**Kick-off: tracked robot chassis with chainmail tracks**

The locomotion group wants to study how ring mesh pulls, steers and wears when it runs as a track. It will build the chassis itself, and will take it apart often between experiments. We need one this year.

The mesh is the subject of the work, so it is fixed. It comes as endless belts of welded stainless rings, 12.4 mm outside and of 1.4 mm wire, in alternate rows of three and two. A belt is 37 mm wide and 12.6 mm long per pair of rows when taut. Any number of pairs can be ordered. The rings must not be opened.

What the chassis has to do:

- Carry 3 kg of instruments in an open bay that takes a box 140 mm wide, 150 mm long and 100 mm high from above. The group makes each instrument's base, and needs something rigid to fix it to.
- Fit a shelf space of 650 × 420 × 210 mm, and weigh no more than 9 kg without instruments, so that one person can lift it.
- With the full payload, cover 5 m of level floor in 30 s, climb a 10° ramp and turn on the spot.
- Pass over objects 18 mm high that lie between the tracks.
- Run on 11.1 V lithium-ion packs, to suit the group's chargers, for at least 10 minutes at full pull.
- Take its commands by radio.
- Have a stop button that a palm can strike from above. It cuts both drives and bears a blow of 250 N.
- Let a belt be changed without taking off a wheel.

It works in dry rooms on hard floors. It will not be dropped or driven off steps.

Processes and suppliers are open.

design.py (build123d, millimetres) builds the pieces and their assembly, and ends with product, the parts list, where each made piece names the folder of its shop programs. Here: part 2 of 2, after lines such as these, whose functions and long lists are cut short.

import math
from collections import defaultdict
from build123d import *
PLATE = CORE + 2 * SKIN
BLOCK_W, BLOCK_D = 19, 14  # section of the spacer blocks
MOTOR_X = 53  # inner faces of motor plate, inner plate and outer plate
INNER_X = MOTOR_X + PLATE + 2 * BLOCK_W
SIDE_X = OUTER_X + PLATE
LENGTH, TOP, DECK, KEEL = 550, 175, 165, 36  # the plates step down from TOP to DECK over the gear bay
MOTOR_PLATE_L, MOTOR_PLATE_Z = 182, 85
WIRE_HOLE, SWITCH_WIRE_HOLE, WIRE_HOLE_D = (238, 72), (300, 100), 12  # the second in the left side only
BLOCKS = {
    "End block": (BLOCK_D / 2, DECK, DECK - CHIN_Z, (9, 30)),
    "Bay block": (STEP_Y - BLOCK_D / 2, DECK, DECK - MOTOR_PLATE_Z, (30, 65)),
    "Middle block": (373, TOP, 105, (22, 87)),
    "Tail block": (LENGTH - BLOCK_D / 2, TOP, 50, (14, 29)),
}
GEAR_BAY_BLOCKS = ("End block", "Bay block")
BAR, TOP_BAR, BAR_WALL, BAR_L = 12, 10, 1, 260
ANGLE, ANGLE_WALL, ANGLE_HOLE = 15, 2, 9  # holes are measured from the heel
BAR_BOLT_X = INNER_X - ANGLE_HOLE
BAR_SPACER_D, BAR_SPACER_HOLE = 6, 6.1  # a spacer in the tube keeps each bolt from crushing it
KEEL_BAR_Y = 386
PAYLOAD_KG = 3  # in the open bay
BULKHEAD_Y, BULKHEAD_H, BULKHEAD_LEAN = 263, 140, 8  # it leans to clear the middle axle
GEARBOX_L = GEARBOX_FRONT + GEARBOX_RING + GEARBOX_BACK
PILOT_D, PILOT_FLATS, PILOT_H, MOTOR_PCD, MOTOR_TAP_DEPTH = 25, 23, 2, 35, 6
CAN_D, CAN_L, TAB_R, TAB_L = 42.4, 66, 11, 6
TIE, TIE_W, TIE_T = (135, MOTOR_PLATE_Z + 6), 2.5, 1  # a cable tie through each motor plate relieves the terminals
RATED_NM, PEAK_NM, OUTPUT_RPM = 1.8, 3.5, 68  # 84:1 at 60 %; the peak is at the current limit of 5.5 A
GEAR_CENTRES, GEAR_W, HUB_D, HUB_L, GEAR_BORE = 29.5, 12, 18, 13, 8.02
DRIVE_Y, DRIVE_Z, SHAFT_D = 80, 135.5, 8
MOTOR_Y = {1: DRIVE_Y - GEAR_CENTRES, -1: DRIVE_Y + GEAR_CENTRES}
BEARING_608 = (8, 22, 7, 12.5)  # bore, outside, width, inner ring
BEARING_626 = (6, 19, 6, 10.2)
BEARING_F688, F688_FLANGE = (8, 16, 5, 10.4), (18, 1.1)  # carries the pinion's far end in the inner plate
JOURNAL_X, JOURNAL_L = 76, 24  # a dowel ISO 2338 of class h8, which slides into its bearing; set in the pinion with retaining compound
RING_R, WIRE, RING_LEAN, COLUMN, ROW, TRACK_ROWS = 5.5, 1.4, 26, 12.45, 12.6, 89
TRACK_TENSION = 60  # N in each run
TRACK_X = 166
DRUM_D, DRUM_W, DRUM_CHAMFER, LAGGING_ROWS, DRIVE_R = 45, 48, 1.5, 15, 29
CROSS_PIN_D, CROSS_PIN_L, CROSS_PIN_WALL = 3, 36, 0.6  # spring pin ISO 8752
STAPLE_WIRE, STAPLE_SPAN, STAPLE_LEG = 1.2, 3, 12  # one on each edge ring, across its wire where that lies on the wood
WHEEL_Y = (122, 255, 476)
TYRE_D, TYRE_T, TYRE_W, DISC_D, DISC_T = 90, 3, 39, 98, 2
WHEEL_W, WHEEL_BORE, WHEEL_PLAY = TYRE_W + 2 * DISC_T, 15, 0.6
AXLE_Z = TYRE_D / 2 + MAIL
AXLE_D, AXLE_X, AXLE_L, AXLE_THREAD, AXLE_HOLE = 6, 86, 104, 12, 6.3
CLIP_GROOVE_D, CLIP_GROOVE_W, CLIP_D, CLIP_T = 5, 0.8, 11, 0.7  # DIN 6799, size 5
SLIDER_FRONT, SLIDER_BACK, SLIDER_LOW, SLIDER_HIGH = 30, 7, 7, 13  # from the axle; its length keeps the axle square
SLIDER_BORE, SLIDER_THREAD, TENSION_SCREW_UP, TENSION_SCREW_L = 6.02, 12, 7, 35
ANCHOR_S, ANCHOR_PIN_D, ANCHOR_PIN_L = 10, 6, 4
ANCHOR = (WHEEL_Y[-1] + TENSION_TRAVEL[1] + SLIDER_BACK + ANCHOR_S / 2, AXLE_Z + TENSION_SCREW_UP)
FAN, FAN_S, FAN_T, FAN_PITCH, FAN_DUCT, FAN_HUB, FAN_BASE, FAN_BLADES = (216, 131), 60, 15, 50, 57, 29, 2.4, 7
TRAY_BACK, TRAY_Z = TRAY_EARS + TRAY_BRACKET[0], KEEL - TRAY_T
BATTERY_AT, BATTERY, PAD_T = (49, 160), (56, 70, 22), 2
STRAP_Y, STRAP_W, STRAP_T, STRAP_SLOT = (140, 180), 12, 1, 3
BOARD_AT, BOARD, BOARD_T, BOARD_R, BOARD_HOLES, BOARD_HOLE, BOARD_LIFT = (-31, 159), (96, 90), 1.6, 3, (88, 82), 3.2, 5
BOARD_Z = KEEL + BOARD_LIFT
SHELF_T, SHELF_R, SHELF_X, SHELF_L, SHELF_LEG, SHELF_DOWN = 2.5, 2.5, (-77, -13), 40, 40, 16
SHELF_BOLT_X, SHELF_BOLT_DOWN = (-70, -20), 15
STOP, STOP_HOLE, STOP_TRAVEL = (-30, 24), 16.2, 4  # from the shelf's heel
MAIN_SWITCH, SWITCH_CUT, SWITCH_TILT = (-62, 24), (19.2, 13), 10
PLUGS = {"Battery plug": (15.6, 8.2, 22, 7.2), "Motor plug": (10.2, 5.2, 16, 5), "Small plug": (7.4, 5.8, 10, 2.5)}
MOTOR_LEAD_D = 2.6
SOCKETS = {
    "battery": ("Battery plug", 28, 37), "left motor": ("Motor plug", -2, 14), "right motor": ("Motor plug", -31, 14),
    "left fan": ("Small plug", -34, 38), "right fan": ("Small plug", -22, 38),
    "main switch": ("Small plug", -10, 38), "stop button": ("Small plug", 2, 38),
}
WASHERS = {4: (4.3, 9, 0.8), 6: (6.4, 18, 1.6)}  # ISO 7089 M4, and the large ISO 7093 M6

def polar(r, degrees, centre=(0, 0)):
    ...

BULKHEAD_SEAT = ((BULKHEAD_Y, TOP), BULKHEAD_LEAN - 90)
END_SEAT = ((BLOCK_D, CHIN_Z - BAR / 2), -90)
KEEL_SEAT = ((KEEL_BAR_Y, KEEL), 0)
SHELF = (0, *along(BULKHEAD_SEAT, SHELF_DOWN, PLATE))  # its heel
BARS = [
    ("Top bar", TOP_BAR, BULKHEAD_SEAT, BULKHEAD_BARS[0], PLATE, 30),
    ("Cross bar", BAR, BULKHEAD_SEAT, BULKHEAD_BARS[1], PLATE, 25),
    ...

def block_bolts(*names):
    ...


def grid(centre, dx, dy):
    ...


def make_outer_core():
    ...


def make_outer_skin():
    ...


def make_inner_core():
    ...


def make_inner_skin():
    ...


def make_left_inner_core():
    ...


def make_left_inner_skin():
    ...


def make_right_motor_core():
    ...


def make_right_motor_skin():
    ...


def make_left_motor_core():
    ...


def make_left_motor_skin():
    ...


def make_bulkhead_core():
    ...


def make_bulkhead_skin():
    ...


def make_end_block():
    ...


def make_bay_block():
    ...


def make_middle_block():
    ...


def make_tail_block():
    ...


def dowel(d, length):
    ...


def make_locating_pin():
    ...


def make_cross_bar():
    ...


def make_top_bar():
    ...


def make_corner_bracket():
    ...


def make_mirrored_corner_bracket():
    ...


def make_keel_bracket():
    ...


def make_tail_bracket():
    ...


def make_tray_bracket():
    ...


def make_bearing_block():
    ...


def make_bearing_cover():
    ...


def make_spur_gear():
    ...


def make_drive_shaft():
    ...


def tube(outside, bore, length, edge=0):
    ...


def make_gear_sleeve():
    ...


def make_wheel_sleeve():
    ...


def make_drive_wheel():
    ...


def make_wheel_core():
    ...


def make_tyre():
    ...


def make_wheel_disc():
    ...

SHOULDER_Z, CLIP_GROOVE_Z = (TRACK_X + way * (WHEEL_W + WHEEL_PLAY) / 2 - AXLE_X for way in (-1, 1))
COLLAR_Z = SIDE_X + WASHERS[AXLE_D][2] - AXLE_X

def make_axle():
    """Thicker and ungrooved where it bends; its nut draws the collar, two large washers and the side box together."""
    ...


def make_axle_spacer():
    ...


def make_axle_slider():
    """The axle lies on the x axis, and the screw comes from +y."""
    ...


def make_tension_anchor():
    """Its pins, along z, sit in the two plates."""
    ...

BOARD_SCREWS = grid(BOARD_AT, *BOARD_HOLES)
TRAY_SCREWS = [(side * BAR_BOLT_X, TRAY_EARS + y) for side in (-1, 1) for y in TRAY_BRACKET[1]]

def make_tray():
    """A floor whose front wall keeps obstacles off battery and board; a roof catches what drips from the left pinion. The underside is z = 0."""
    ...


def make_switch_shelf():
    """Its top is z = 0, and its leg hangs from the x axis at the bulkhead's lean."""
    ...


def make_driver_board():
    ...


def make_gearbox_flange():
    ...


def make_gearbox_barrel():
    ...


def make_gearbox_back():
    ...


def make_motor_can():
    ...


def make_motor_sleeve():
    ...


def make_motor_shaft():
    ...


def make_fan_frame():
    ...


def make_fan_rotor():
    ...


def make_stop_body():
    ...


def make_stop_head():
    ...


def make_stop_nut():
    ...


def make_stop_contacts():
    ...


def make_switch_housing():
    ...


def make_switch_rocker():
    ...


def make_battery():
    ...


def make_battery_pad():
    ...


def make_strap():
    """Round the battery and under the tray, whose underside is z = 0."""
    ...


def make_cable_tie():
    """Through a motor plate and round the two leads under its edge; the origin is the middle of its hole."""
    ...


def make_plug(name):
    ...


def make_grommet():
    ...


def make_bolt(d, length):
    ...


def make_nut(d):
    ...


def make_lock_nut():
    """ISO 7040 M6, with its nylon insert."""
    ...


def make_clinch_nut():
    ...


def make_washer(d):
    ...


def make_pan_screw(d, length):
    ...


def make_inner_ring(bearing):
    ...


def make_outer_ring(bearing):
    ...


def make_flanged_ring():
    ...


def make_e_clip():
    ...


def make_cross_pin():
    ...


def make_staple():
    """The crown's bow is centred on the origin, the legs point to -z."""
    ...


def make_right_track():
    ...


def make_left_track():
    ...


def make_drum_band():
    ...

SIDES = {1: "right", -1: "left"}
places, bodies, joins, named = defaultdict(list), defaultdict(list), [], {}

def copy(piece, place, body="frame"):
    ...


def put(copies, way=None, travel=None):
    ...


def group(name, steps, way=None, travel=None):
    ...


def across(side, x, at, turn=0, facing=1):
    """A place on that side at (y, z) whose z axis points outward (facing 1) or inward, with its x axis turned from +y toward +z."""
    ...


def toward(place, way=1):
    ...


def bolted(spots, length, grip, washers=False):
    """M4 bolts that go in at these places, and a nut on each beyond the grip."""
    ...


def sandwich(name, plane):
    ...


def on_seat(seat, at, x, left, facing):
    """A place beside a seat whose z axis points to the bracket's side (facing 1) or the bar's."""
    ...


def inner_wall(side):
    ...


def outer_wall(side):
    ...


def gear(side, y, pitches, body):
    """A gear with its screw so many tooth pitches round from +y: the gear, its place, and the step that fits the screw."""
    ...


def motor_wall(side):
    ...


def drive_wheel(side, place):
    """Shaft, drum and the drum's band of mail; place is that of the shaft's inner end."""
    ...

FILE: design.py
def road_wheel(side, number):
    """Axle, its clamp and the wheel."""
    body, out, back = f"{SIDES[side]} wheel {number}", (side, 0, 0), (-side, 0, 0)
    at = lambda x, facing=1: across(side, x, (WHEEL_Y[number - 1], AXLE_Z), facing=facing)
    low, high, washer = TRACK_X - WHEEL_W / 2, TRACK_X + WHEEL_W / 2, WASHERS[6][2]
    core, tyre = copy("Wheel core", at(low + DISC_T), body), copy("Tyre", at(low + DISC_T), body)
    joins.append([tyre, core, "glue"])
    named[body] = tyre
    wheel = [put(core), put(tyre, out, TYRE_W + 5)]
    for way, disc_x, bearing_x in ((back, low, low), (out, high - DISC_T, high - BEARING_626[2])):
        disc, rings = copy("Wheel disc", at(disc_x), body), [copy("Wheel bearing outer ring", at(bearing_x), body), copy("Wheel bearing inner ring", at(bearing_x))]
        joins.extend([*pair, "glue"] for pair in ((disc, core), (rings[0], core), (rings[0], disc)))
        wheel += [put(rings, way, 10), put(disc, way, 10)]
    axle = [put(copy("Axle", at(AXLE_X))), put(copy("Large washer", at(SIDE_X)), back, COLLAR_Z + 2)]
    clip = copy("E-clip", at(AXLE_X + CLIP_GROOVE_Z + (CLIP_GROOVE_W - CLIP_T) / 2))
    return [*group(body + " axle", axle, out, 45),
            put(copy("Large washer", at(INNER_X, -1)), back, 12), put(copy("Lock nut", at(INNER_X - washer, -1)), back, 12),
            *group(body, wheel, out, 50), put(clip, (0, -1, 0), 12)]


def tensioner(side):
    """Its screw is turned from the tail while the axle's nut is loose, and then stays as the axle's stop."""
    x = INNER_X + PLATE + BLOCK_W / 2
    slider, anchor = copy("Axle slider", Pos(side * x, WHEEL_Y[-1], AXLE_Z)), copy("Tension anchor", across(side, x, ANCHOR))
    screw = copy("Tension screw", Location((side * x, ANCHOR[0] + ANCHOR_S / 2, ANCHOR[1]), (-90, 0, 0)))
    steps = [put(anchor), put(screw, (0, 1, 0), TENSION_SCREW_L + 2), put(slider, (0, -1, 0), SLIDER_THREAD + 4)]
    return group(f"{SIDES[side]} tensioner", steps, (side, 0, 0), 30)


def blocks(side, x, names, onto):
    """Blocks at x, each glued to one of these copies."""
    copies = [copy(name, Pos(side * (x + BLOCK_W / 2), *BLOCKS[name][:2])) for name in names]
    joins.extend([*pair, "glue"] for pair in zip(copies, onto))
    return copies


def side_frame(side):
    name, out, back, box = SIDES[side], (side, 0, 0), (-side, 0, 0), INNER_X + PLATE
    heads = lambda spots: [across(side, SIDE_X, at) for at in spots]
    fan_bolts, fan = grid(FAN, FAN_PITCH, FAN_PITCH), across(side, box, FAN)
    steps = inner_wall(side)
    bay_skin, _, box_skin = named[side, "inner plate"]
    steps.append(put(blocks(side, box, BLOCKS, [box_skin] * len(BLOCKS)), out, 30))
    steps.append(put([copy("Axle spacer", across(side, INNER_X, (y, AXLE_Z))) for y in WHEEL_Y[:-1]], out, 30))
    steps += tensioner(side)
    steps.append(put([copy("Fan frame", fan), copy("Fan rotor", fan, f"{name} fan")], out, 20))
    steps.append(put([copy("Fan spacer", across(side, box + FAN_T, at)) for at in fan_bolts], out, 10))
    steps += group(f"{name} outer wall", outer_wall(side), out, 30)
    steps += bolted(heads(block_bolts("Middle block", "Tail block")), 45, SIDE_X - INNER_X, washers=True) + bolted(heads(fan_bolts), 45, SIDE_X - INNER_X)
    wheel, place, fix = gear(side, DRIVE_Y, {1: 9.5, -1: 10.5}[side], f"{name} drive")
    named[side, "gear"] = wheel
    steps += group(f"{name} drive wheel", drive_wheel(side, place), out, 85)
    steps += [put(copy("Gear sleeve", place * Pos(0, 0, HUB_L + GEAR_W), f"{name} drive"), back, 45), put(wheel, back, 30), fix]
    first = blocks(side, INNER_X - BLOCK_W, GEAR_BAY_BLOCKS, [bay_skin] * len(GEAR_BAY_BLOCKS))
    steps += [put(first, back, 48), put(blocks(side, INNER_X - 2 * BLOCK_W, GEAR_BAY_BLOCKS, first), back, 30)]
    steps += group(f"{name} motor wall", motor_wall(side), back, 50)
    steps += bolted(heads(block_bolts(*GEAR_BAY_BLOCKS)), 90, SIDE_X - MOTOR_X, washers=True)
    return steps + [step for number in (1, 2, 3) for step in road_wheel(side, number)]


def cross_members():
    (y, z), way = BULKHEAD_SEAT
    steps = group("bulkhead", sandwich("Bulkhead", Plane((0, y, z), (1, 0, 0), (0, *polar(1, way + 90))))[0], (0, *polar(-1, way)), BULKHEAD_H + 10)
    for piece, size, seat, at, between, bolt in BARS:
        bar, grip = on_seat(seat, at, 0, -size / 2, 1), size + between + ANGLE_WALL
        into_notch = (0, *polar(1 if at > BULKHEAD_H / 2 else -1, way))
        steps.append(put(name := copy(piece, bar), into_notch if seat is BULKHEAD_SEAT else toward(bar, -1), 32))
        steps.append(put([copy(f"{piece} spacer", on_seat(seat, at, side * BAR_BOLT_X, -size, 1)) for side in SIDES], toward(bar, -1), size + 2))
        if seat is KEEL_SEAT:
            named["keel bar"] = name
        if seat is END_SEAT:
            for part, lift in (("Washer M4", 0), ("Nut M4", WASHERS[4][2])):
                steps.append(put([copy(part, on_seat(seat, at, side * BAR_BOLT_X, -size - lift, -1)) for side in SIDES], toward(bar, -1), 20))
        else:
            steps += bolted([on_seat(seat, at, side * BAR_BOLT_X, -size, -1) for side in SIDES], bolt, grip)
    return steps


def switches():
    shelf, up, at = copy("Switch shelf", Pos(*SHELF)), (0, 0, 1), lambda spot: Pos(*SHELF) * Pos(*spot)
    stop = {part: copy(f"Stop button {part}", at(STOP), "stop button" if part == "head" else "frame") for part in ("body", "head", "nut", "contacts")}
    switch = [copy("Main switch housing", at(MAIN_SWITCH)), copy("Main switch rocker", at(MAIN_SWITCH), "main switch")]
    joins.append([switch[0], shelf, "snap"])
    bolts = [on_seat(BULKHEAD_SEAT, SHELF_DOWN + SHELF_BOLT_DOWN, x, 0, -1) for x in SHELF_BOLT_X]
    return [put(shelf, (0, 1, 0), 40), *bolted(bolts, 16, PLATE + SHELF_T, washers=True),
            put([stop["body"], stop["head"]], up, 30), put(stop["nut"], (0, 0, -1), 12), put(stop["contacts"], (0, 1, 0), 40), put(switch, up, 40)]


def electrics():
    up, down, under = (0, 0, 1), (0, 0, -1), lambda at: Location((*at, TRAY_Z), (180, 0, 0))
    tray, board = copy("Tray", Pos(0, 0, TRAY_Z)), copy("Driver board", Pos(*BOARD_AT, BOARD_Z))
    plugs = [copy(piece, Pos(BOARD_AT[0] + x, BOARD_AT[1] + y, BOARD_Z + BOARD_T)) for piece, x, y in SOCKETS.values()]
    pad, battery = copy("Battery pad", Pos(*BATTERY_AT, KEEL)), copy("Battery", Pos(*BATTERY_AT, KEEL + PAD_T))
    nuts = [copy("Nut M3", Pos(*at, BOARD_Z + BOARD_T)) for at in BOARD_SCREWS]
    straps = [copy("Battery strap", Pos(BATTERY_AT[0], y, TRAY_Z)) for y in STRAP_Y]
    joins.extend([*[[plug, board, "solder"] for plug in plugs], [pad, tray, "glue"], *[[strap, piece, "tie"] for strap in straps for piece in (battery, tray)]])
    steps = [put(tray), put(pad, up, 45), put([copy("Board spacer", Pos(*at, KEEL)) for at in BOARD_SCREWS], up, 10),
             {"put": [board], "path": [[0, 0, 2], [0, 25, 0], [0, 0, 40]]}, put(plugs, up, 30),
             put([copy("Board screw", under(at)) for at in BOARD_SCREWS], down, 15),
             {"put": nuts[:2], "path": [[0, 0, 4], [-25, 0, 0]]}, put(nuts[2:], up, 35),
             put(battery, up, 45), {"put": straps, "in_place": "tied"}]
    ties = [copy("Cable tie", Location((side * (MOTOR_X + PLATE / 2), *TIE), (0, 0, 90 - 90 * side))) for side in SIDES]
    joins.extend([tie, named[side, "motor core"], "tie"] for tie, side in zip(ties, SIDES))
    return [{"put": ties, "in_place": "tied"}, *group("electrics", steps, down, 85), put([copy("Bolt M4x12", under(at)) for at in TRAY_SCREWS], down, 15)]


def chassis():
    steps = group("right side", side_frame(1)) + group("left side", side_frame(-1), (-1, 0, 0), 120) + cross_members()
    for side, name in SIDES.items():
        named[side, "track"] = copy(f"{name.title()} track", Pos(side * TRACK_X, 0, 0))
    return steps + [{"put": [named[side, "track"] for side in SIDES], "in_place": "wound"}] + switches() + electrics()


def lead(d, colour, points):
    """One wire through these points."""
    ways = [Vector(points[min(k + 1, len(points) - 1)]) - Vector(points[max(k - 1, 0)]) for k in range(len(points))]
    return {"d": d, "finish": f"{colour} plastic", "through": [["frame", list(p), list(w.normalized())] for p, w in zip(points, ways)]}


def into(socket, pole):
    """The last two points of a wire, down into a plug; pole 1 is plus."""
    piece, x, y = SOCKETS[socket]
    _, _, height, pitch = PLUGS[piece]
    x, y, z = BOARD_AT[0] + x + pole * pitch / 2, BOARD_AT[1] + y, BOARD_Z + BOARD_T + height
    return [(x, y, z + 5), (x, y, z)]


def home_left(socket, pole, strand):
    """From the left side box through its grommet, as one of seven strands, and into a plug."""
    dy, dz = polar(2.4, 360 * strand / 7)
    y, z, box = WIRE_HOLE[0] + dy, WIRE_HOLE[1] + dz, INNER_X + PLATE + BLOCK_W / 2
    end = into(socket, pole)
    return [(-box - dy, y + 16, z), (-box + 4, y, z), (-INNER_X + 4, y, z), (-84 + dy, y - 8, z - 12), (-76 + dy, y - 20, z - 22), (end[0][0] - 6, 207, 58), *end]


def wiring():
    wires, tab_x, over = [], GEARBOX_L + CAN_L + TAB_L - MOTOR_X, TOP + 3
    hole_y, hole_z = WIRE_HOLE
    fan_top, box = FAN[1] + FAN_S / 2, INNER_X + PLATE + BLOCK_W / 2
    for strand, (pole, colour) in enumerate(((1, "red"), (-1, "black"))):
        p, tab_z = 1.5 * pole, DRIVE_Z + pole * TAB_R
        # Motors: down through the gear bays, clear of the gears, and through the ties
        tied = lambda side: [(side * (MOTOR_X + PLATE / 2) + pole * MOTOR_LEAD_D / 2, TIE[0] + dy, MOTOR_PLATE_Z - MOTOR_LEAD_D / 2) for dy in (-4, 4)]
        wires.append(lead(MOTOR_LEAD_D, colour, [(tab_x, MOTOR_Y[-1], tab_z), (tab_x + 6 + p, MOTOR_Y[-1] + 1, tab_z - 8), (71 + p, 112 + p, 98), (62 + p, 119, 82),
                                                 *tied(1), (42, 150 + p, 78), (-22, 166 + p, 72), *into("left motor", pole)]))
        wires.append(lead(MOTOR_LEAD_D, colour, [(-tab_x, MOTOR_Y[1], tab_z), (-tab_x - 6 - p, MOTOR_Y[1] - 1, tab_z - 8), (-71 - p, 54 - p, 102), (-66 + p, 80, 84),
                                                 (-58 + p, 115, 82), *tied(-1), (-61 + p, 157, 76), *into("right motor", pole)]))
        # Left fan: over the top bar, back into the side box, and out at its grommet
        wires.append(lead(1.4, colour, [(-box + p, FAN[0], fan_top), (-114 + p, 228, 168), (-112 + p, 250, over), (-102 + p, 264 - p, over), (-80, 268 - p, over),
                                        (-84, 278 + p, over + 1), (-104, 286 + p, over), (-box - 4 + p, 296, 160), (-box - 6 + p, 286, 95), *home_left("left fan", pole, strand)]))
        # Battery
        back = BATTERY_AT[1] + BATTERY[1] / 2
        wires.append(lead(3.4, colour, [(BATTERY_AT[0] + 4 * pole, back, 50), (BATTERY_AT[0] + 3 * pole, back + 8 + p, 51), (28, 207 + 1.3 * p, 56),
                                        (14 + p, 201 + 1.3 * p, 66), (4 + 2 * p, 196, 74), *into("battery", pole)]))
        # Main switch and stop button: down from the shelf, and round the bulkhead through the left side box
        terminals = {"main switch": (MAIN_SWITCH[0] - 3.5 + 3.5 * pole, MAIN_SWITCH[1], -20), "stop button": (STOP[0] - 4.4, STOP[1] + 6.6 * pole, -34)}
        for k, (socket, terminal) in enumerate(terminals.items(), 1):
            (x, y, z), (grommet_y, grommet_z) = Vector(SHELF) + terminal, polar(2, 90 * (2 * k + strand), SWITCH_WIRE_HOLE)
            wires.append(lead(1.4, colour, [(x, y, z), (x - 1, y, z - 8), (-80, grommet_y, grommet_z + 2), (-INNER_X + 4, grommet_y, grommet_z), (-box + 4, grommet_y, grommet_z),
                                            (-box + p, grommet_y - 14, grommet_z - 10), *home_left(socket, pole, 2 * k + strand)]))
    # The right fan's leads are left long: they lie across the open bay, and run home inside the side boxes
    wires.append(lead(1.6, "red", [(box, FAN[0] - 4, fan_top), (107, 206, 173), (99, 204, over), (81, 216, over), (55, 241, over), (34, 261, over), (8, 292, over),
                                   (-10, 327, over), (-50, 382, over), (-90, 431, over), (-104, 440, over), (-box - 4, 446, 160), (-box - 4, 438, 90), (-box - 4, 392, 62), (-box - 4, 350, 62),
                                   *home_left("right fan", 1, 6)]))
    wires.append(lead(1.4, "black", [(box, FAN[0], fan_top), (107, 211, 173), (99, 209, over), (80, 223, over), (62, 244, over), (54, 268, over), (40, 329, over),
                                     (43, 342, over), (54, 339, over), (68, 351, over), (104, 351, over), (box + 4, 351, 168), (box + 4, 340, 100), (box + 4, 256, hole_z - 4),
                                     (box - 4, hole_y, hole_z), (INNER_X - 4, hole_y, hole_z), (70, 234, 50), (40, 224, 40), (-30, 222, 42), (-52, 208, 56), *into("right fan", -1)]))
    return wires


def made(piece, material, finish, **more):
    return {piece: {"folder": piece.lower().replace(" ", "_"), "material": material, "finish": finish, **more}}


def thread(male, d, pitch, start, end):
    return {"male": male, "d": d, "pitch": pitch, "from": list(start), "to": list(end)}


if __name__ == "__main__":
    order = chassis()
    at = lambda piece, shape: [place * shape for place in places[piece]]
    assembly = Compound(children=[
        *at("Inner core", make_inner_core()),  # Inner core
        *at("Inner skin", make_inner_skin()),  # Inner skin
        *at("Left inner core", make_left_inner_core()),  # Left inner core
        *at("Left inner skin", make_left_inner_skin()),  # Left inner skin
        *at("Outer core", make_outer_core()),  # Outer core
        *at("Outer skin", make_outer_skin()),  # Outer skin
        *at("Right motor core", make_right_motor_core()),  # Right motor core
        *at("Right motor skin", make_right_motor_skin()),  # Right motor skin
        *at("Left motor core", make_left_motor_core()),  # Left motor core
        *at("Left motor skin", make_left_motor_skin()),  # Left motor skin
        *at("Bulkhead core", make_bulkhead_core()),  # Bulkhead core
        *at("Bulkhead skin", make_bulkhead_skin()),  # Bulkhead skin
        *at("End block", make_end_block()),  # End block
        *at("Bay block", make_bay_block()),  # Bay block
        *at("Middle block", make_middle_block()),  # Middle block
        *at("Tail block", make_tail_block()),  # Tail block
        *at("Locating pin", make_locating_pin()),  # Locating pin
        *at("Cross bar", make_cross_bar()),  # Cross bar
        *at("Top bar", make_top_bar()),  # Top bar
        *at("Corner bracket", make_corner_bracket()),  # Corner bracket
        *at("Mirrored corner bracket", make_mirrored_corner_bracket()),  # Mirrored corner bracket
        *at("Keel bracket", make_keel_bracket()),  # Keel bracket
        *at("Tail bracket", make_tail_bracket()),  # Tail bracket
        *at("Tray bracket", make_tray_bracket()),  # Tray bracket
        *at("Bearing block", make_bearing_block()),  # Bearing block
        *at("Bearing cover", make_bearing_cover()),  # Bearing cover
        *at("Spur gear", make_spur_gear()),  # Spur gear
        *at("Drive shaft", make_drive_shaft()),  # Drive shaft
        *at("Gear sleeve", make_gear_sleeve()),  # Gear sleeve
        *at("Wheel sleeve", make_wheel_sleeve()),  # Wheel sleeve
        *at("Drive wheel", make_drive_wheel()),  # Drive wheel
        *at("Wheel core", make_wheel_core()),  # Wheel core
        *at("Tyre", make_tyre()),  # Tyre
        *at("Wheel disc", make_wheel_disc()),  # Wheel disc
        *at("Axle", make_axle()),  # Axle
        *at("Axle spacer", make_axle_spacer()),  # Axle spacer
        *at("Axle slider", make_axle_slider()),  # Axle slider
        *at("Tension anchor", make_tension_anchor()),  # Tension anchor
        *at("Tray", make_tray()),  # Tray
        *at("Switch shelf", make_switch_shelf()),  # Switch shelf
        *at("Driver board", make_driver_board()),  # Driver board
        *at("Right track", make_right_track()),  # Right track
        *at("Left track", make_left_track()),  # Left track
        *at("Drum band", make_drum_band()),  # Drum band
        *at("Gearbox flange", make_gearbox_flange()),  # Gearbox flange
        *at("Gearbox barrel", make_gearbox_barrel()),  # Gearbox barrel
        *at("Gearbox back", make_gearbox_back()),  # Gearbox back
        *at("Motor can", make_motor_can()),  # Motor can
        *at("Motor sleeve", make_motor_sleeve()),  # Motor sleeve
        *at("Motor shaft", make_motor_shaft()),  # Motor shaft
        *at("Fan frame", make_fan_frame()),  # Fan frame
        *at("Fan rotor", make_fan_rotor()),  # Fan rotor
        *at("Stop button body", make_stop_body()),  # Stop button body
        *at("Stop button head", make_stop_head()),  # Stop button head
        *at("Stop button nut", make_stop_nut()),  # Stop button nut
        *at("Stop button contacts", make_stop_contacts()),  # Stop button contacts
        *at("Main switch housing", make_switch_housing()),  # Main switch housing
        *at("Main switch rocker", make_switch_rocker()),  # Main switch rocker
        *at("Battery", make_battery()),  # Battery
        *at("Battery pad", make_battery_pad()),  # Battery pad
        *at("Battery strap", make_strap()),  # Battery strap
        *at("Battery plug", make_plug("Battery plug")),  # Battery plug
        *at("Motor plug", make_plug("Motor plug")),  # Motor plug
        *at("Small plug", make_plug("Small plug")),  # Small plug
        *at("Cable tie", make_cable_tie()),  # Cable tie
        *at("Grommet", make_grommet()),  # Grommet
        *at("Shaft bearing inner ring", make_inner_ring(BEARING_608)),  # Shaft bearing inner ring
        *at("Shaft bearing outer ring", make_outer_ring(BEARING_608)),  # Shaft bearing outer ring
        *at("Pinion bearing inner ring", make_inner_ring(BEARING_F688)),  # Pinion bearing inner ring
        *at("Pinion bearing outer ring", make_flanged_ring()),  # Pinion bearing outer ring
        *at("Wheel bearing inner ring", make_inner_ring(BEARING_626)),  # Wheel bearing inner ring
        *at("Wheel bearing outer ring", make_outer_ring(BEARING_626)),  # Wheel bearing outer ring
        *at("Bolt M4x12", make_bolt(4, 12)),  # Bolt M4x12
        *at("Bolt M4x16", make_bolt(4, 16)),  # Bolt M4x16
        *at("Bolt M4x20", make_bolt(4, 20)),  # Bolt M4x20
        *at("Bolt M4x25", make_bolt(4, 25)),  # Bolt M4x25
        *at("Bolt M4x30", make_bolt(4, 30)),  # Bolt M4x30
        *at("Bolt M4x35", make_bolt(4, 35)),  # Bolt M4x35
        *at("Bolt M4x45", make_bolt(4, 45)),  # Bolt M4x45
        *at("Bolt M4x90", make_bolt(4, 90)),  # Bolt M4x90
        *at("Tension screw", make_bolt(4, TENSION_SCREW_L)),  # Tension screw
        *at("Motor screw", make_pan_screw(4, 10)),  # Motor screw
        *at("Gear screw", make_pan_screw(4, 8)),  # Gear screw
        *at("Board screw", make_pan_screw(3, 12)),  # Board screw
        *at("Nut M3", make_nut(3)),  # Nut M3
        *at("Nut M4", make_nut(4)),  # Nut M4
        *at("Lock nut", make_lock_nut()),  # Lock nut
        *at("Press nut", make_clinch_nut()),  # Press nut
        *at("Washer M4", make_washer(4)),  # Washer M4
        *at("Large washer", make_washer(6)),  # Large washer
        *at("E-clip", make_e_clip()),  # E-clip
        *at("Cross pin", make_cross_pin()),  # Cross pin
        *at("Pinion journal", dowel(SHAFT_D, JOURNAL_L)),  # Pinion journal
        *at("Staple", make_staple()),  # Staple
        *at("Cross bar spacer", tube(BAR_SPACER_D, 4.3, BAR - BAR_WALL)),  # Cross bar spacer
        *at("Top bar spacer", tube(BAR_SPACER_D, 4.3, TOP_BAR - BAR_WALL)),  # Top bar spacer
        *at("Fan spacer", tube(8, 4.3, BLOCK_W - FAN_T)),  # Fan spacer
        *at("Board spacer", tube(6, 3.2, BOARD_LIFT)),  # Board spacer
    ])

    gearmotor = "planetary gear motor 42 mm, 12 V 41 W 5.5 A, 84:1, 68 rpm, 1.8 N m"
    fan = "axial fan 60 x 60 x 15, 12 V, 28 m3/h"
    stop_button = "latching emergency stop switch for a 16 mm hole, 1 NC, 5 A"
    main_switch = "rectangular rocker switch 21 x 15, cut-out 19.2 x 13, 1-pole, 6 A"
    pinion_bearing = "flanged ball bearing F688-2Z, 8 x 16 x 5, 590 N static"
    unit = lambda name, material, finish, grams, **more: {"bought": name, "material": material, "finish": finish, "grams": grams, **more}
    mesh = lambda rows, grams: unit(f"endless belt of welded stainless ring mesh, rings 12.4 x 1.4, 37 wide, {rows} rows",
                                    "stainless steel 304", "stainless steel", grams, flexible=True)
    hinge = lambda name, point, axis=(1, 0, 0), **more: {"name": name, "type": "hinge", "on": "frame", "moves": name, "at": list(point), "axis": list(axis), **more}
    road_wheels = [(f"{name} wheel {k + 1}", (side * TRACK_X, y, AXLE_Z)) for side, name in SIDES.items() for k, y in enumerate(WHEEL_Y)]
    run = lambda mm, fans: {**{f"{name} drive": -round(360 * mm / (LAGGING_ROWS * ROW)) for name in SIDES.values()}, **{f"{name} fan": fans for name in SIDES.values()}}
    sandwiches = ("Inner", "Left inner", "Outer", "Right motor", "Left motor", "Bulkhead")

    product = {
        "name": "Tracked robot chassis with chainmail tracks",
        "yearly": 1,
        "pieces": {
            **{k: v for name in sandwiches for k, v in made(f"{name} core", "plywood", "plywood").items()},
            **{k: v for name in sandwiches for k, v in made(f"{name} skin", "aluminium 5052-H32", "aluminium").items()},
            **{k: v for name in (*BLOCKS, "Bearing block", "Drive wheel") for k, v in made(name, "beech", "beech").items()},
            **{k: v for name in ("Cross bar", "Top bar", "Corner bracket", "Mirrored corner bracket", "Keel bracket", "Tail bracket", "Tray bracket")
               for k, v in made(name, "aluminium 6063-T6", "aluminium").items()},
            **{k: v for name in ("Bearing cover", "Wheel disc", "Tray", "Switch shelf") for k, v in made(name, "aluminium 5052-H32", "aluminium").items()},
            **{k: v for name in ("Gear sleeve", "Wheel sleeve", "Axle spacer", "Tension anchor", "Locating pin")
               for k, v in made(name, "free-cutting steel 11SMnPb30", "steel").items()},
            **made("Spur gear", "steel C45", "steel", threads=[thread(False, 4, 0.7, (HUB_D / 2, 0, HUB_L / 2), (GEAR_BORE / 2, 0, HUB_L / 2))]),
            **made("Drive shaft", "steel C45", "steel"),
            **made("Axle slider", "aluminium 6061-T6", "aluminium",
                   threads=[thread(False, 4, 0.7, (0, SLIDER_BACK, TENSION_SCREW_UP), (0, SLIDER_BACK - SLIDER_THREAD, TENSION_SCREW_UP))]),
            **made("Axle", "alloy steel 42CrMo4", "steel", threads=[thread(True, AXLE_D, 1, (0, 0, 0), (0, 0, AXLE_THREAD))]),
            **made("Wheel core", "plywood", "plywood"),
            **made("Tyre", "rubber EPDM", "black rubber"),
            **made("Driver board", "FR4", "black plastic"),
            "Right track": mesh(TRACK_ROWS, 187),
            "Left track": mesh(TRACK_ROWS, 187),
            "Drum band": mesh(LAGGING_ROWS, 32),
            "Gearbox flange": unit(gearmotor, "zinc", "zinc steel", 65, threads=[
                thread(False, 4, 0.7, (*polar(MOTOR_PCD / 2, a), 0), (*polar(MOTOR_PCD / 2, a), -MOTOR_TAP_DEPTH)) for a in range(45, 360, 90)]),
            "Gearbox barrel": unit(gearmotor, "steel C45", "blackened steel", 200),
            "Gearbox back": unit(gearmotor, "zinc", "zinc steel", 40),
            "Motor can": unit(gearmotor, "steel DC01", "black paint", 310),
            "Motor sleeve": unit(gearmotor, "steel DC01", "zinc steel", 50),
            "Motor shaft": unit(gearmotor, "steel C45", "steel", 12),
            "Fan frame": unit(fan, "PBT-GF30", "black plastic", 24),
            "Fan rotor": unit(fan, "PBT-GF30", "black plastic", 17),
            "Stop button body": unit(stop_button, "PA6", "black plastic", 5, threads=[thread(True, 16, 1, (0, 0, -9.5), (0, 0, -0.5))]),
            "Stop button head": unit(stop_button, "PA6", "red plastic", 6),
            "Stop button nut": unit(stop_button, "PA6", "grey plastic", 1.5, threads=[thread(False, 16, 1, (0, 0, -SHELF_T - 4), (0, 0, -SHELF_T))]),
            "Stop button contacts": unit(stop_button, "PA6", "grey plastic", 5),
            "Main switch housing": unit(main_switch, "PA6", "black plastic", 2.8),
            "Main switch rocker": unit(main_switch, "PA6", "black plastic", 0.9),
            "Battery": unit("lithium-ion battery pack 3S1P 18650, 11.1 V 2500 mAh, 20 A, with built-in protection board, balancer and thermistor",
                            "PVC", "dark grey plastic", 165),
            "Battery pad": unit(f"self-adhesive foam battery pad {BATTERY[0]} x {BATTERY[1]} x {PAD_T}", "foam", "black rubber", 1),
            "Battery strap": unit("hook and loop strap 12 x 200", "fabric", "black fabric", 2, flexible=True),

            "Battery plug": unit("XT60 plug and board socket, 30 A", "PA6", "black plastic", 7),
            "Motor plug": unit("XT30 plug and board socket, 15 A", "PA6", "black plastic", 2),
            "Small plug": unit("JST XH plug and board socket, 2 poles, 3 A", "PA6", "white plastic", 0.5),
            "Grommet": unit("rubber grommet for a 12 mm hole, 12 x 8, 5 mm panel", "rubber", "black rubber", 1.2, flexible=True),
            **{f"{use} bearing {ring} ring": {"bought": f"BEARING {size}"} for use, size in (("Shaft", 608), ("Wheel", 626)) for ring in ("inner", "outer")},
            "Pinion bearing inner ring": unit(pinion_bearing, "bearing steel 100Cr6", "steel", 1.2),
            "Pinion bearing outer ring": unit(pinion_bearing, "bearing steel 100Cr6", "steel", 3.4),
            "Pinion journal": {"bought": f"ISO2338 {SHAFT_D}x{JOURNAL_L}"},  # class h8, not m6
            "Tension screw": {"bought": f"ISO4017 M4x{TENSION_SCREW_L}"},
            "Press nut": {"bought": "CLINCH M4"},
            **{piece: {"bought": "ISO4017 " + piece.split()[1]} for piece in places if piece.startswith("Bolt")},
            **{piece: {"bought": "ISO4032 " + piece.split()[1]} for piece in places if piece.startswith("Nut")},
            "Lock nut": {"bought": "ISO7040 M6"},
            "Washer M4": {"bought": "ISO7089 M4"},
            "Large washer": unit("large or penny washer ISO7093 M6, 18 x 1.6, zinc steel", "mild steel S235", "zinc steel", 2.8),
            "Cable tie": unit("cable tie 2.5 x 100, nylon, 80 N", "PA6", "black plastic", 0.2, flexible=True),
            "Motor screw": {"bought": "ISO7045 M4x10"},
            "Gear screw": {"bought": "ISO7045 M4x8", "finish": "brass"},
            "Board screw": {"bought": "ISO7045 M3x12"},
            "E-clip": {"bought": "DIN6799 5"},
            "Cross pin": unit(f"slotted spring pin ISO 8752 {CROSS_PIN_D} x {CROSS_PIN_L}, heavy duty, 6.32 kN", "spring steel", "blackened steel", 1.2),
            **{f"{bar} spacer": unit(f"aluminium spacer M4 x {size - BAR_WALL}, bore 4.3, outside {BAR_SPACER_D}", "aluminium 6061-T6", "aluminium", 0.4)
               for bar, size in (("Cross bar", BAR), ("Top bar", TOP_BAR))},
            "Staple": unit(f"wire staple {STAPLE_WIRE} x {STAPLE_LEG}, round crown", "mild steel S235", "zinc steel", 0.2),
            "Fan spacer": unit("round spacer M4 x 4, bore 4.3, outside 8, nylon", "PA6", "black plastic", 0.2),
            "Board spacer": unit("round spacer M3 x 5, bore 3.2, outside 6, nylon", "PA6", "black plastic", 0.1),
        },
        "bodies": {"frame": bodies.pop("frame"), **bodies},
        "joins": joins,
        "joints": [
            *[hinge(f"{name} drive", (side * TRACK_X, DRIVE_Y, DRIVE_Z)) for side, name in SIDES.items()],
            *[hinge(f"{name} motor", (side * MOTOR_X, MOTOR_Y[side], DRIVE_Z)) for side, name in SIDES.items()],
            *[hinge(name, point) for name, point in road_wheels],
            *[hinge(f"{name} fan", (side * (INNER_X + PLATE), *FAN)) for side, name in SIDES.items()],
            hinge("main switch", Vector(SHELF) + (*MAIN_SWITCH, 1), (0, 1, 0), range=[0, 2 * SWITCH_TILT]),
            hinge("stop button", Vector(SHELF) + STOP, (0, 0, -1), type="slide", range=[0, STOP_TRAVEL]),
        ],
        # Each pinion runs between its gearbox and a bearing in the inner plate. Of the 137 N on its teeth at rated torque,
        # the gearbox bears 50 N (catalogue: 80 N). Each track meshes with its drum's band and turns three road wheels.
        "couples": [
            *[{"follows": f"{name} motor", "drive": f"{name} drive", "ratio": -1, "between": [named[side, "pinion"], named[side, "gear"]]} for side, name in SIDES.items()],
            *[{"follows": f"{name} wheel {k}", "drive": f"{name} drive", "between": [named[f"{name} wheel {k}"], named[side, "band"]], "belt": named[side, "track"]}
              for side, name in SIDES.items() for k in (1, 2, 3)],
        ],
        "drives": [{"joint": f"{name} drive", "by": named[side, "motor"], "rated": round(0.95 * RATED_NM, 1), "peak": round(0.95 * PEAK_NM, 1), "speed": 6 * OUTPUT_RPM}
                   for side, name in SIDES.items()],
        # A track pulls 56 N at rated torque and 110 N at the peak, at 0.21 m/s. Five rows are in mesh, on flanks about 20 degrees off the radius;
        # to jump, the loop must grow by 4.6 mm. The band's 30 staples bear 5 N each at the peak. The wheels roll on the tracks, and their discs guide them.
        "rolls": {"along": [0, 1, 0], "wheels": [[name, named[name]] for name, _ in road_wheels], "driven_by": "right wheel 1"},
        # Supply: the battery (11.1 V, 20 A) feeds the driver board through an XT60 plug and a 15 A blade fuse. It is charged at 12.6 V
        # through the same plug; the board inside it balances the cells and cuts off when they are flat or hot.
        # Motor rail, 11.1 V, 11 A at both limits: from the fuse through the relay. Its coil is in series with the stop button, which so cuts both drives,
        # and with a transistor, by which the controller keeps it open at power-up, after a stop and on a low battery.
        # Logic rail, 11.1 V, 0.5 A: from the fuse through a 1.1 A fuse and the main switch to the relay coil, both fans and the Arduino Nano,
        # whose 5 V (80 mA) feed the Bluetooth module that takes the commands.
        # Each motor: a 7.5 A blade fuse, a bridge of four 35 A transistors (each leg interlocked; a comparator on its shunt holds it to 5.5 A),
        # an XT30 plug and two 1.5 mm2 leads. No brakes, no encoders.
        # Each fan, the main switch and the stop button: a JST XH plug and two 0.25 mm2 leads.
        "cables": wiring(),
        # Service: the tray drops out on four screws from below, each wheel comes off at its clip, a slackened track slips off its drum,
        # and the motor plates slide off their pins once the eight long bolts are drawn.
        "order": order,
        "tools": [{"on": named["keel bar"], "at": [0, KEEL_BAR_Y, KEEL], "payload_kg": PAYLOAD_KG}],
        "carries": [{"on": [named["keel bar"]], "newtons": 10 * PAYLOAD_KG}],
        "show": [{"move": {"main switch": 2 * SWITCH_TILT}, "seconds": 0.3}, {"move": run(500, 1440), "seconds": 2.7},
                 {"move": run(0, 2880), "seconds": 2.7}, {"move": {"stop button": STOP_TRAVEL}, "seconds": 0.3}],
        "spec": {
            "grams": 7000, "volts": 11.1, "size": [380, 575, 187],
            "loads": [{"on": named["right wheel 3"], "newtons": 2 * TRACK_TENSION + round(1000 * RATED_NM / DRIVE_R), "way": [0, -1, 0]},
                      {"on": "Stop button body-1", "newtons": 250, "way": [0, 0, -1]},
                      {"joint": "right drive", "newton_metres": PEAK_NM}],
        },
    }
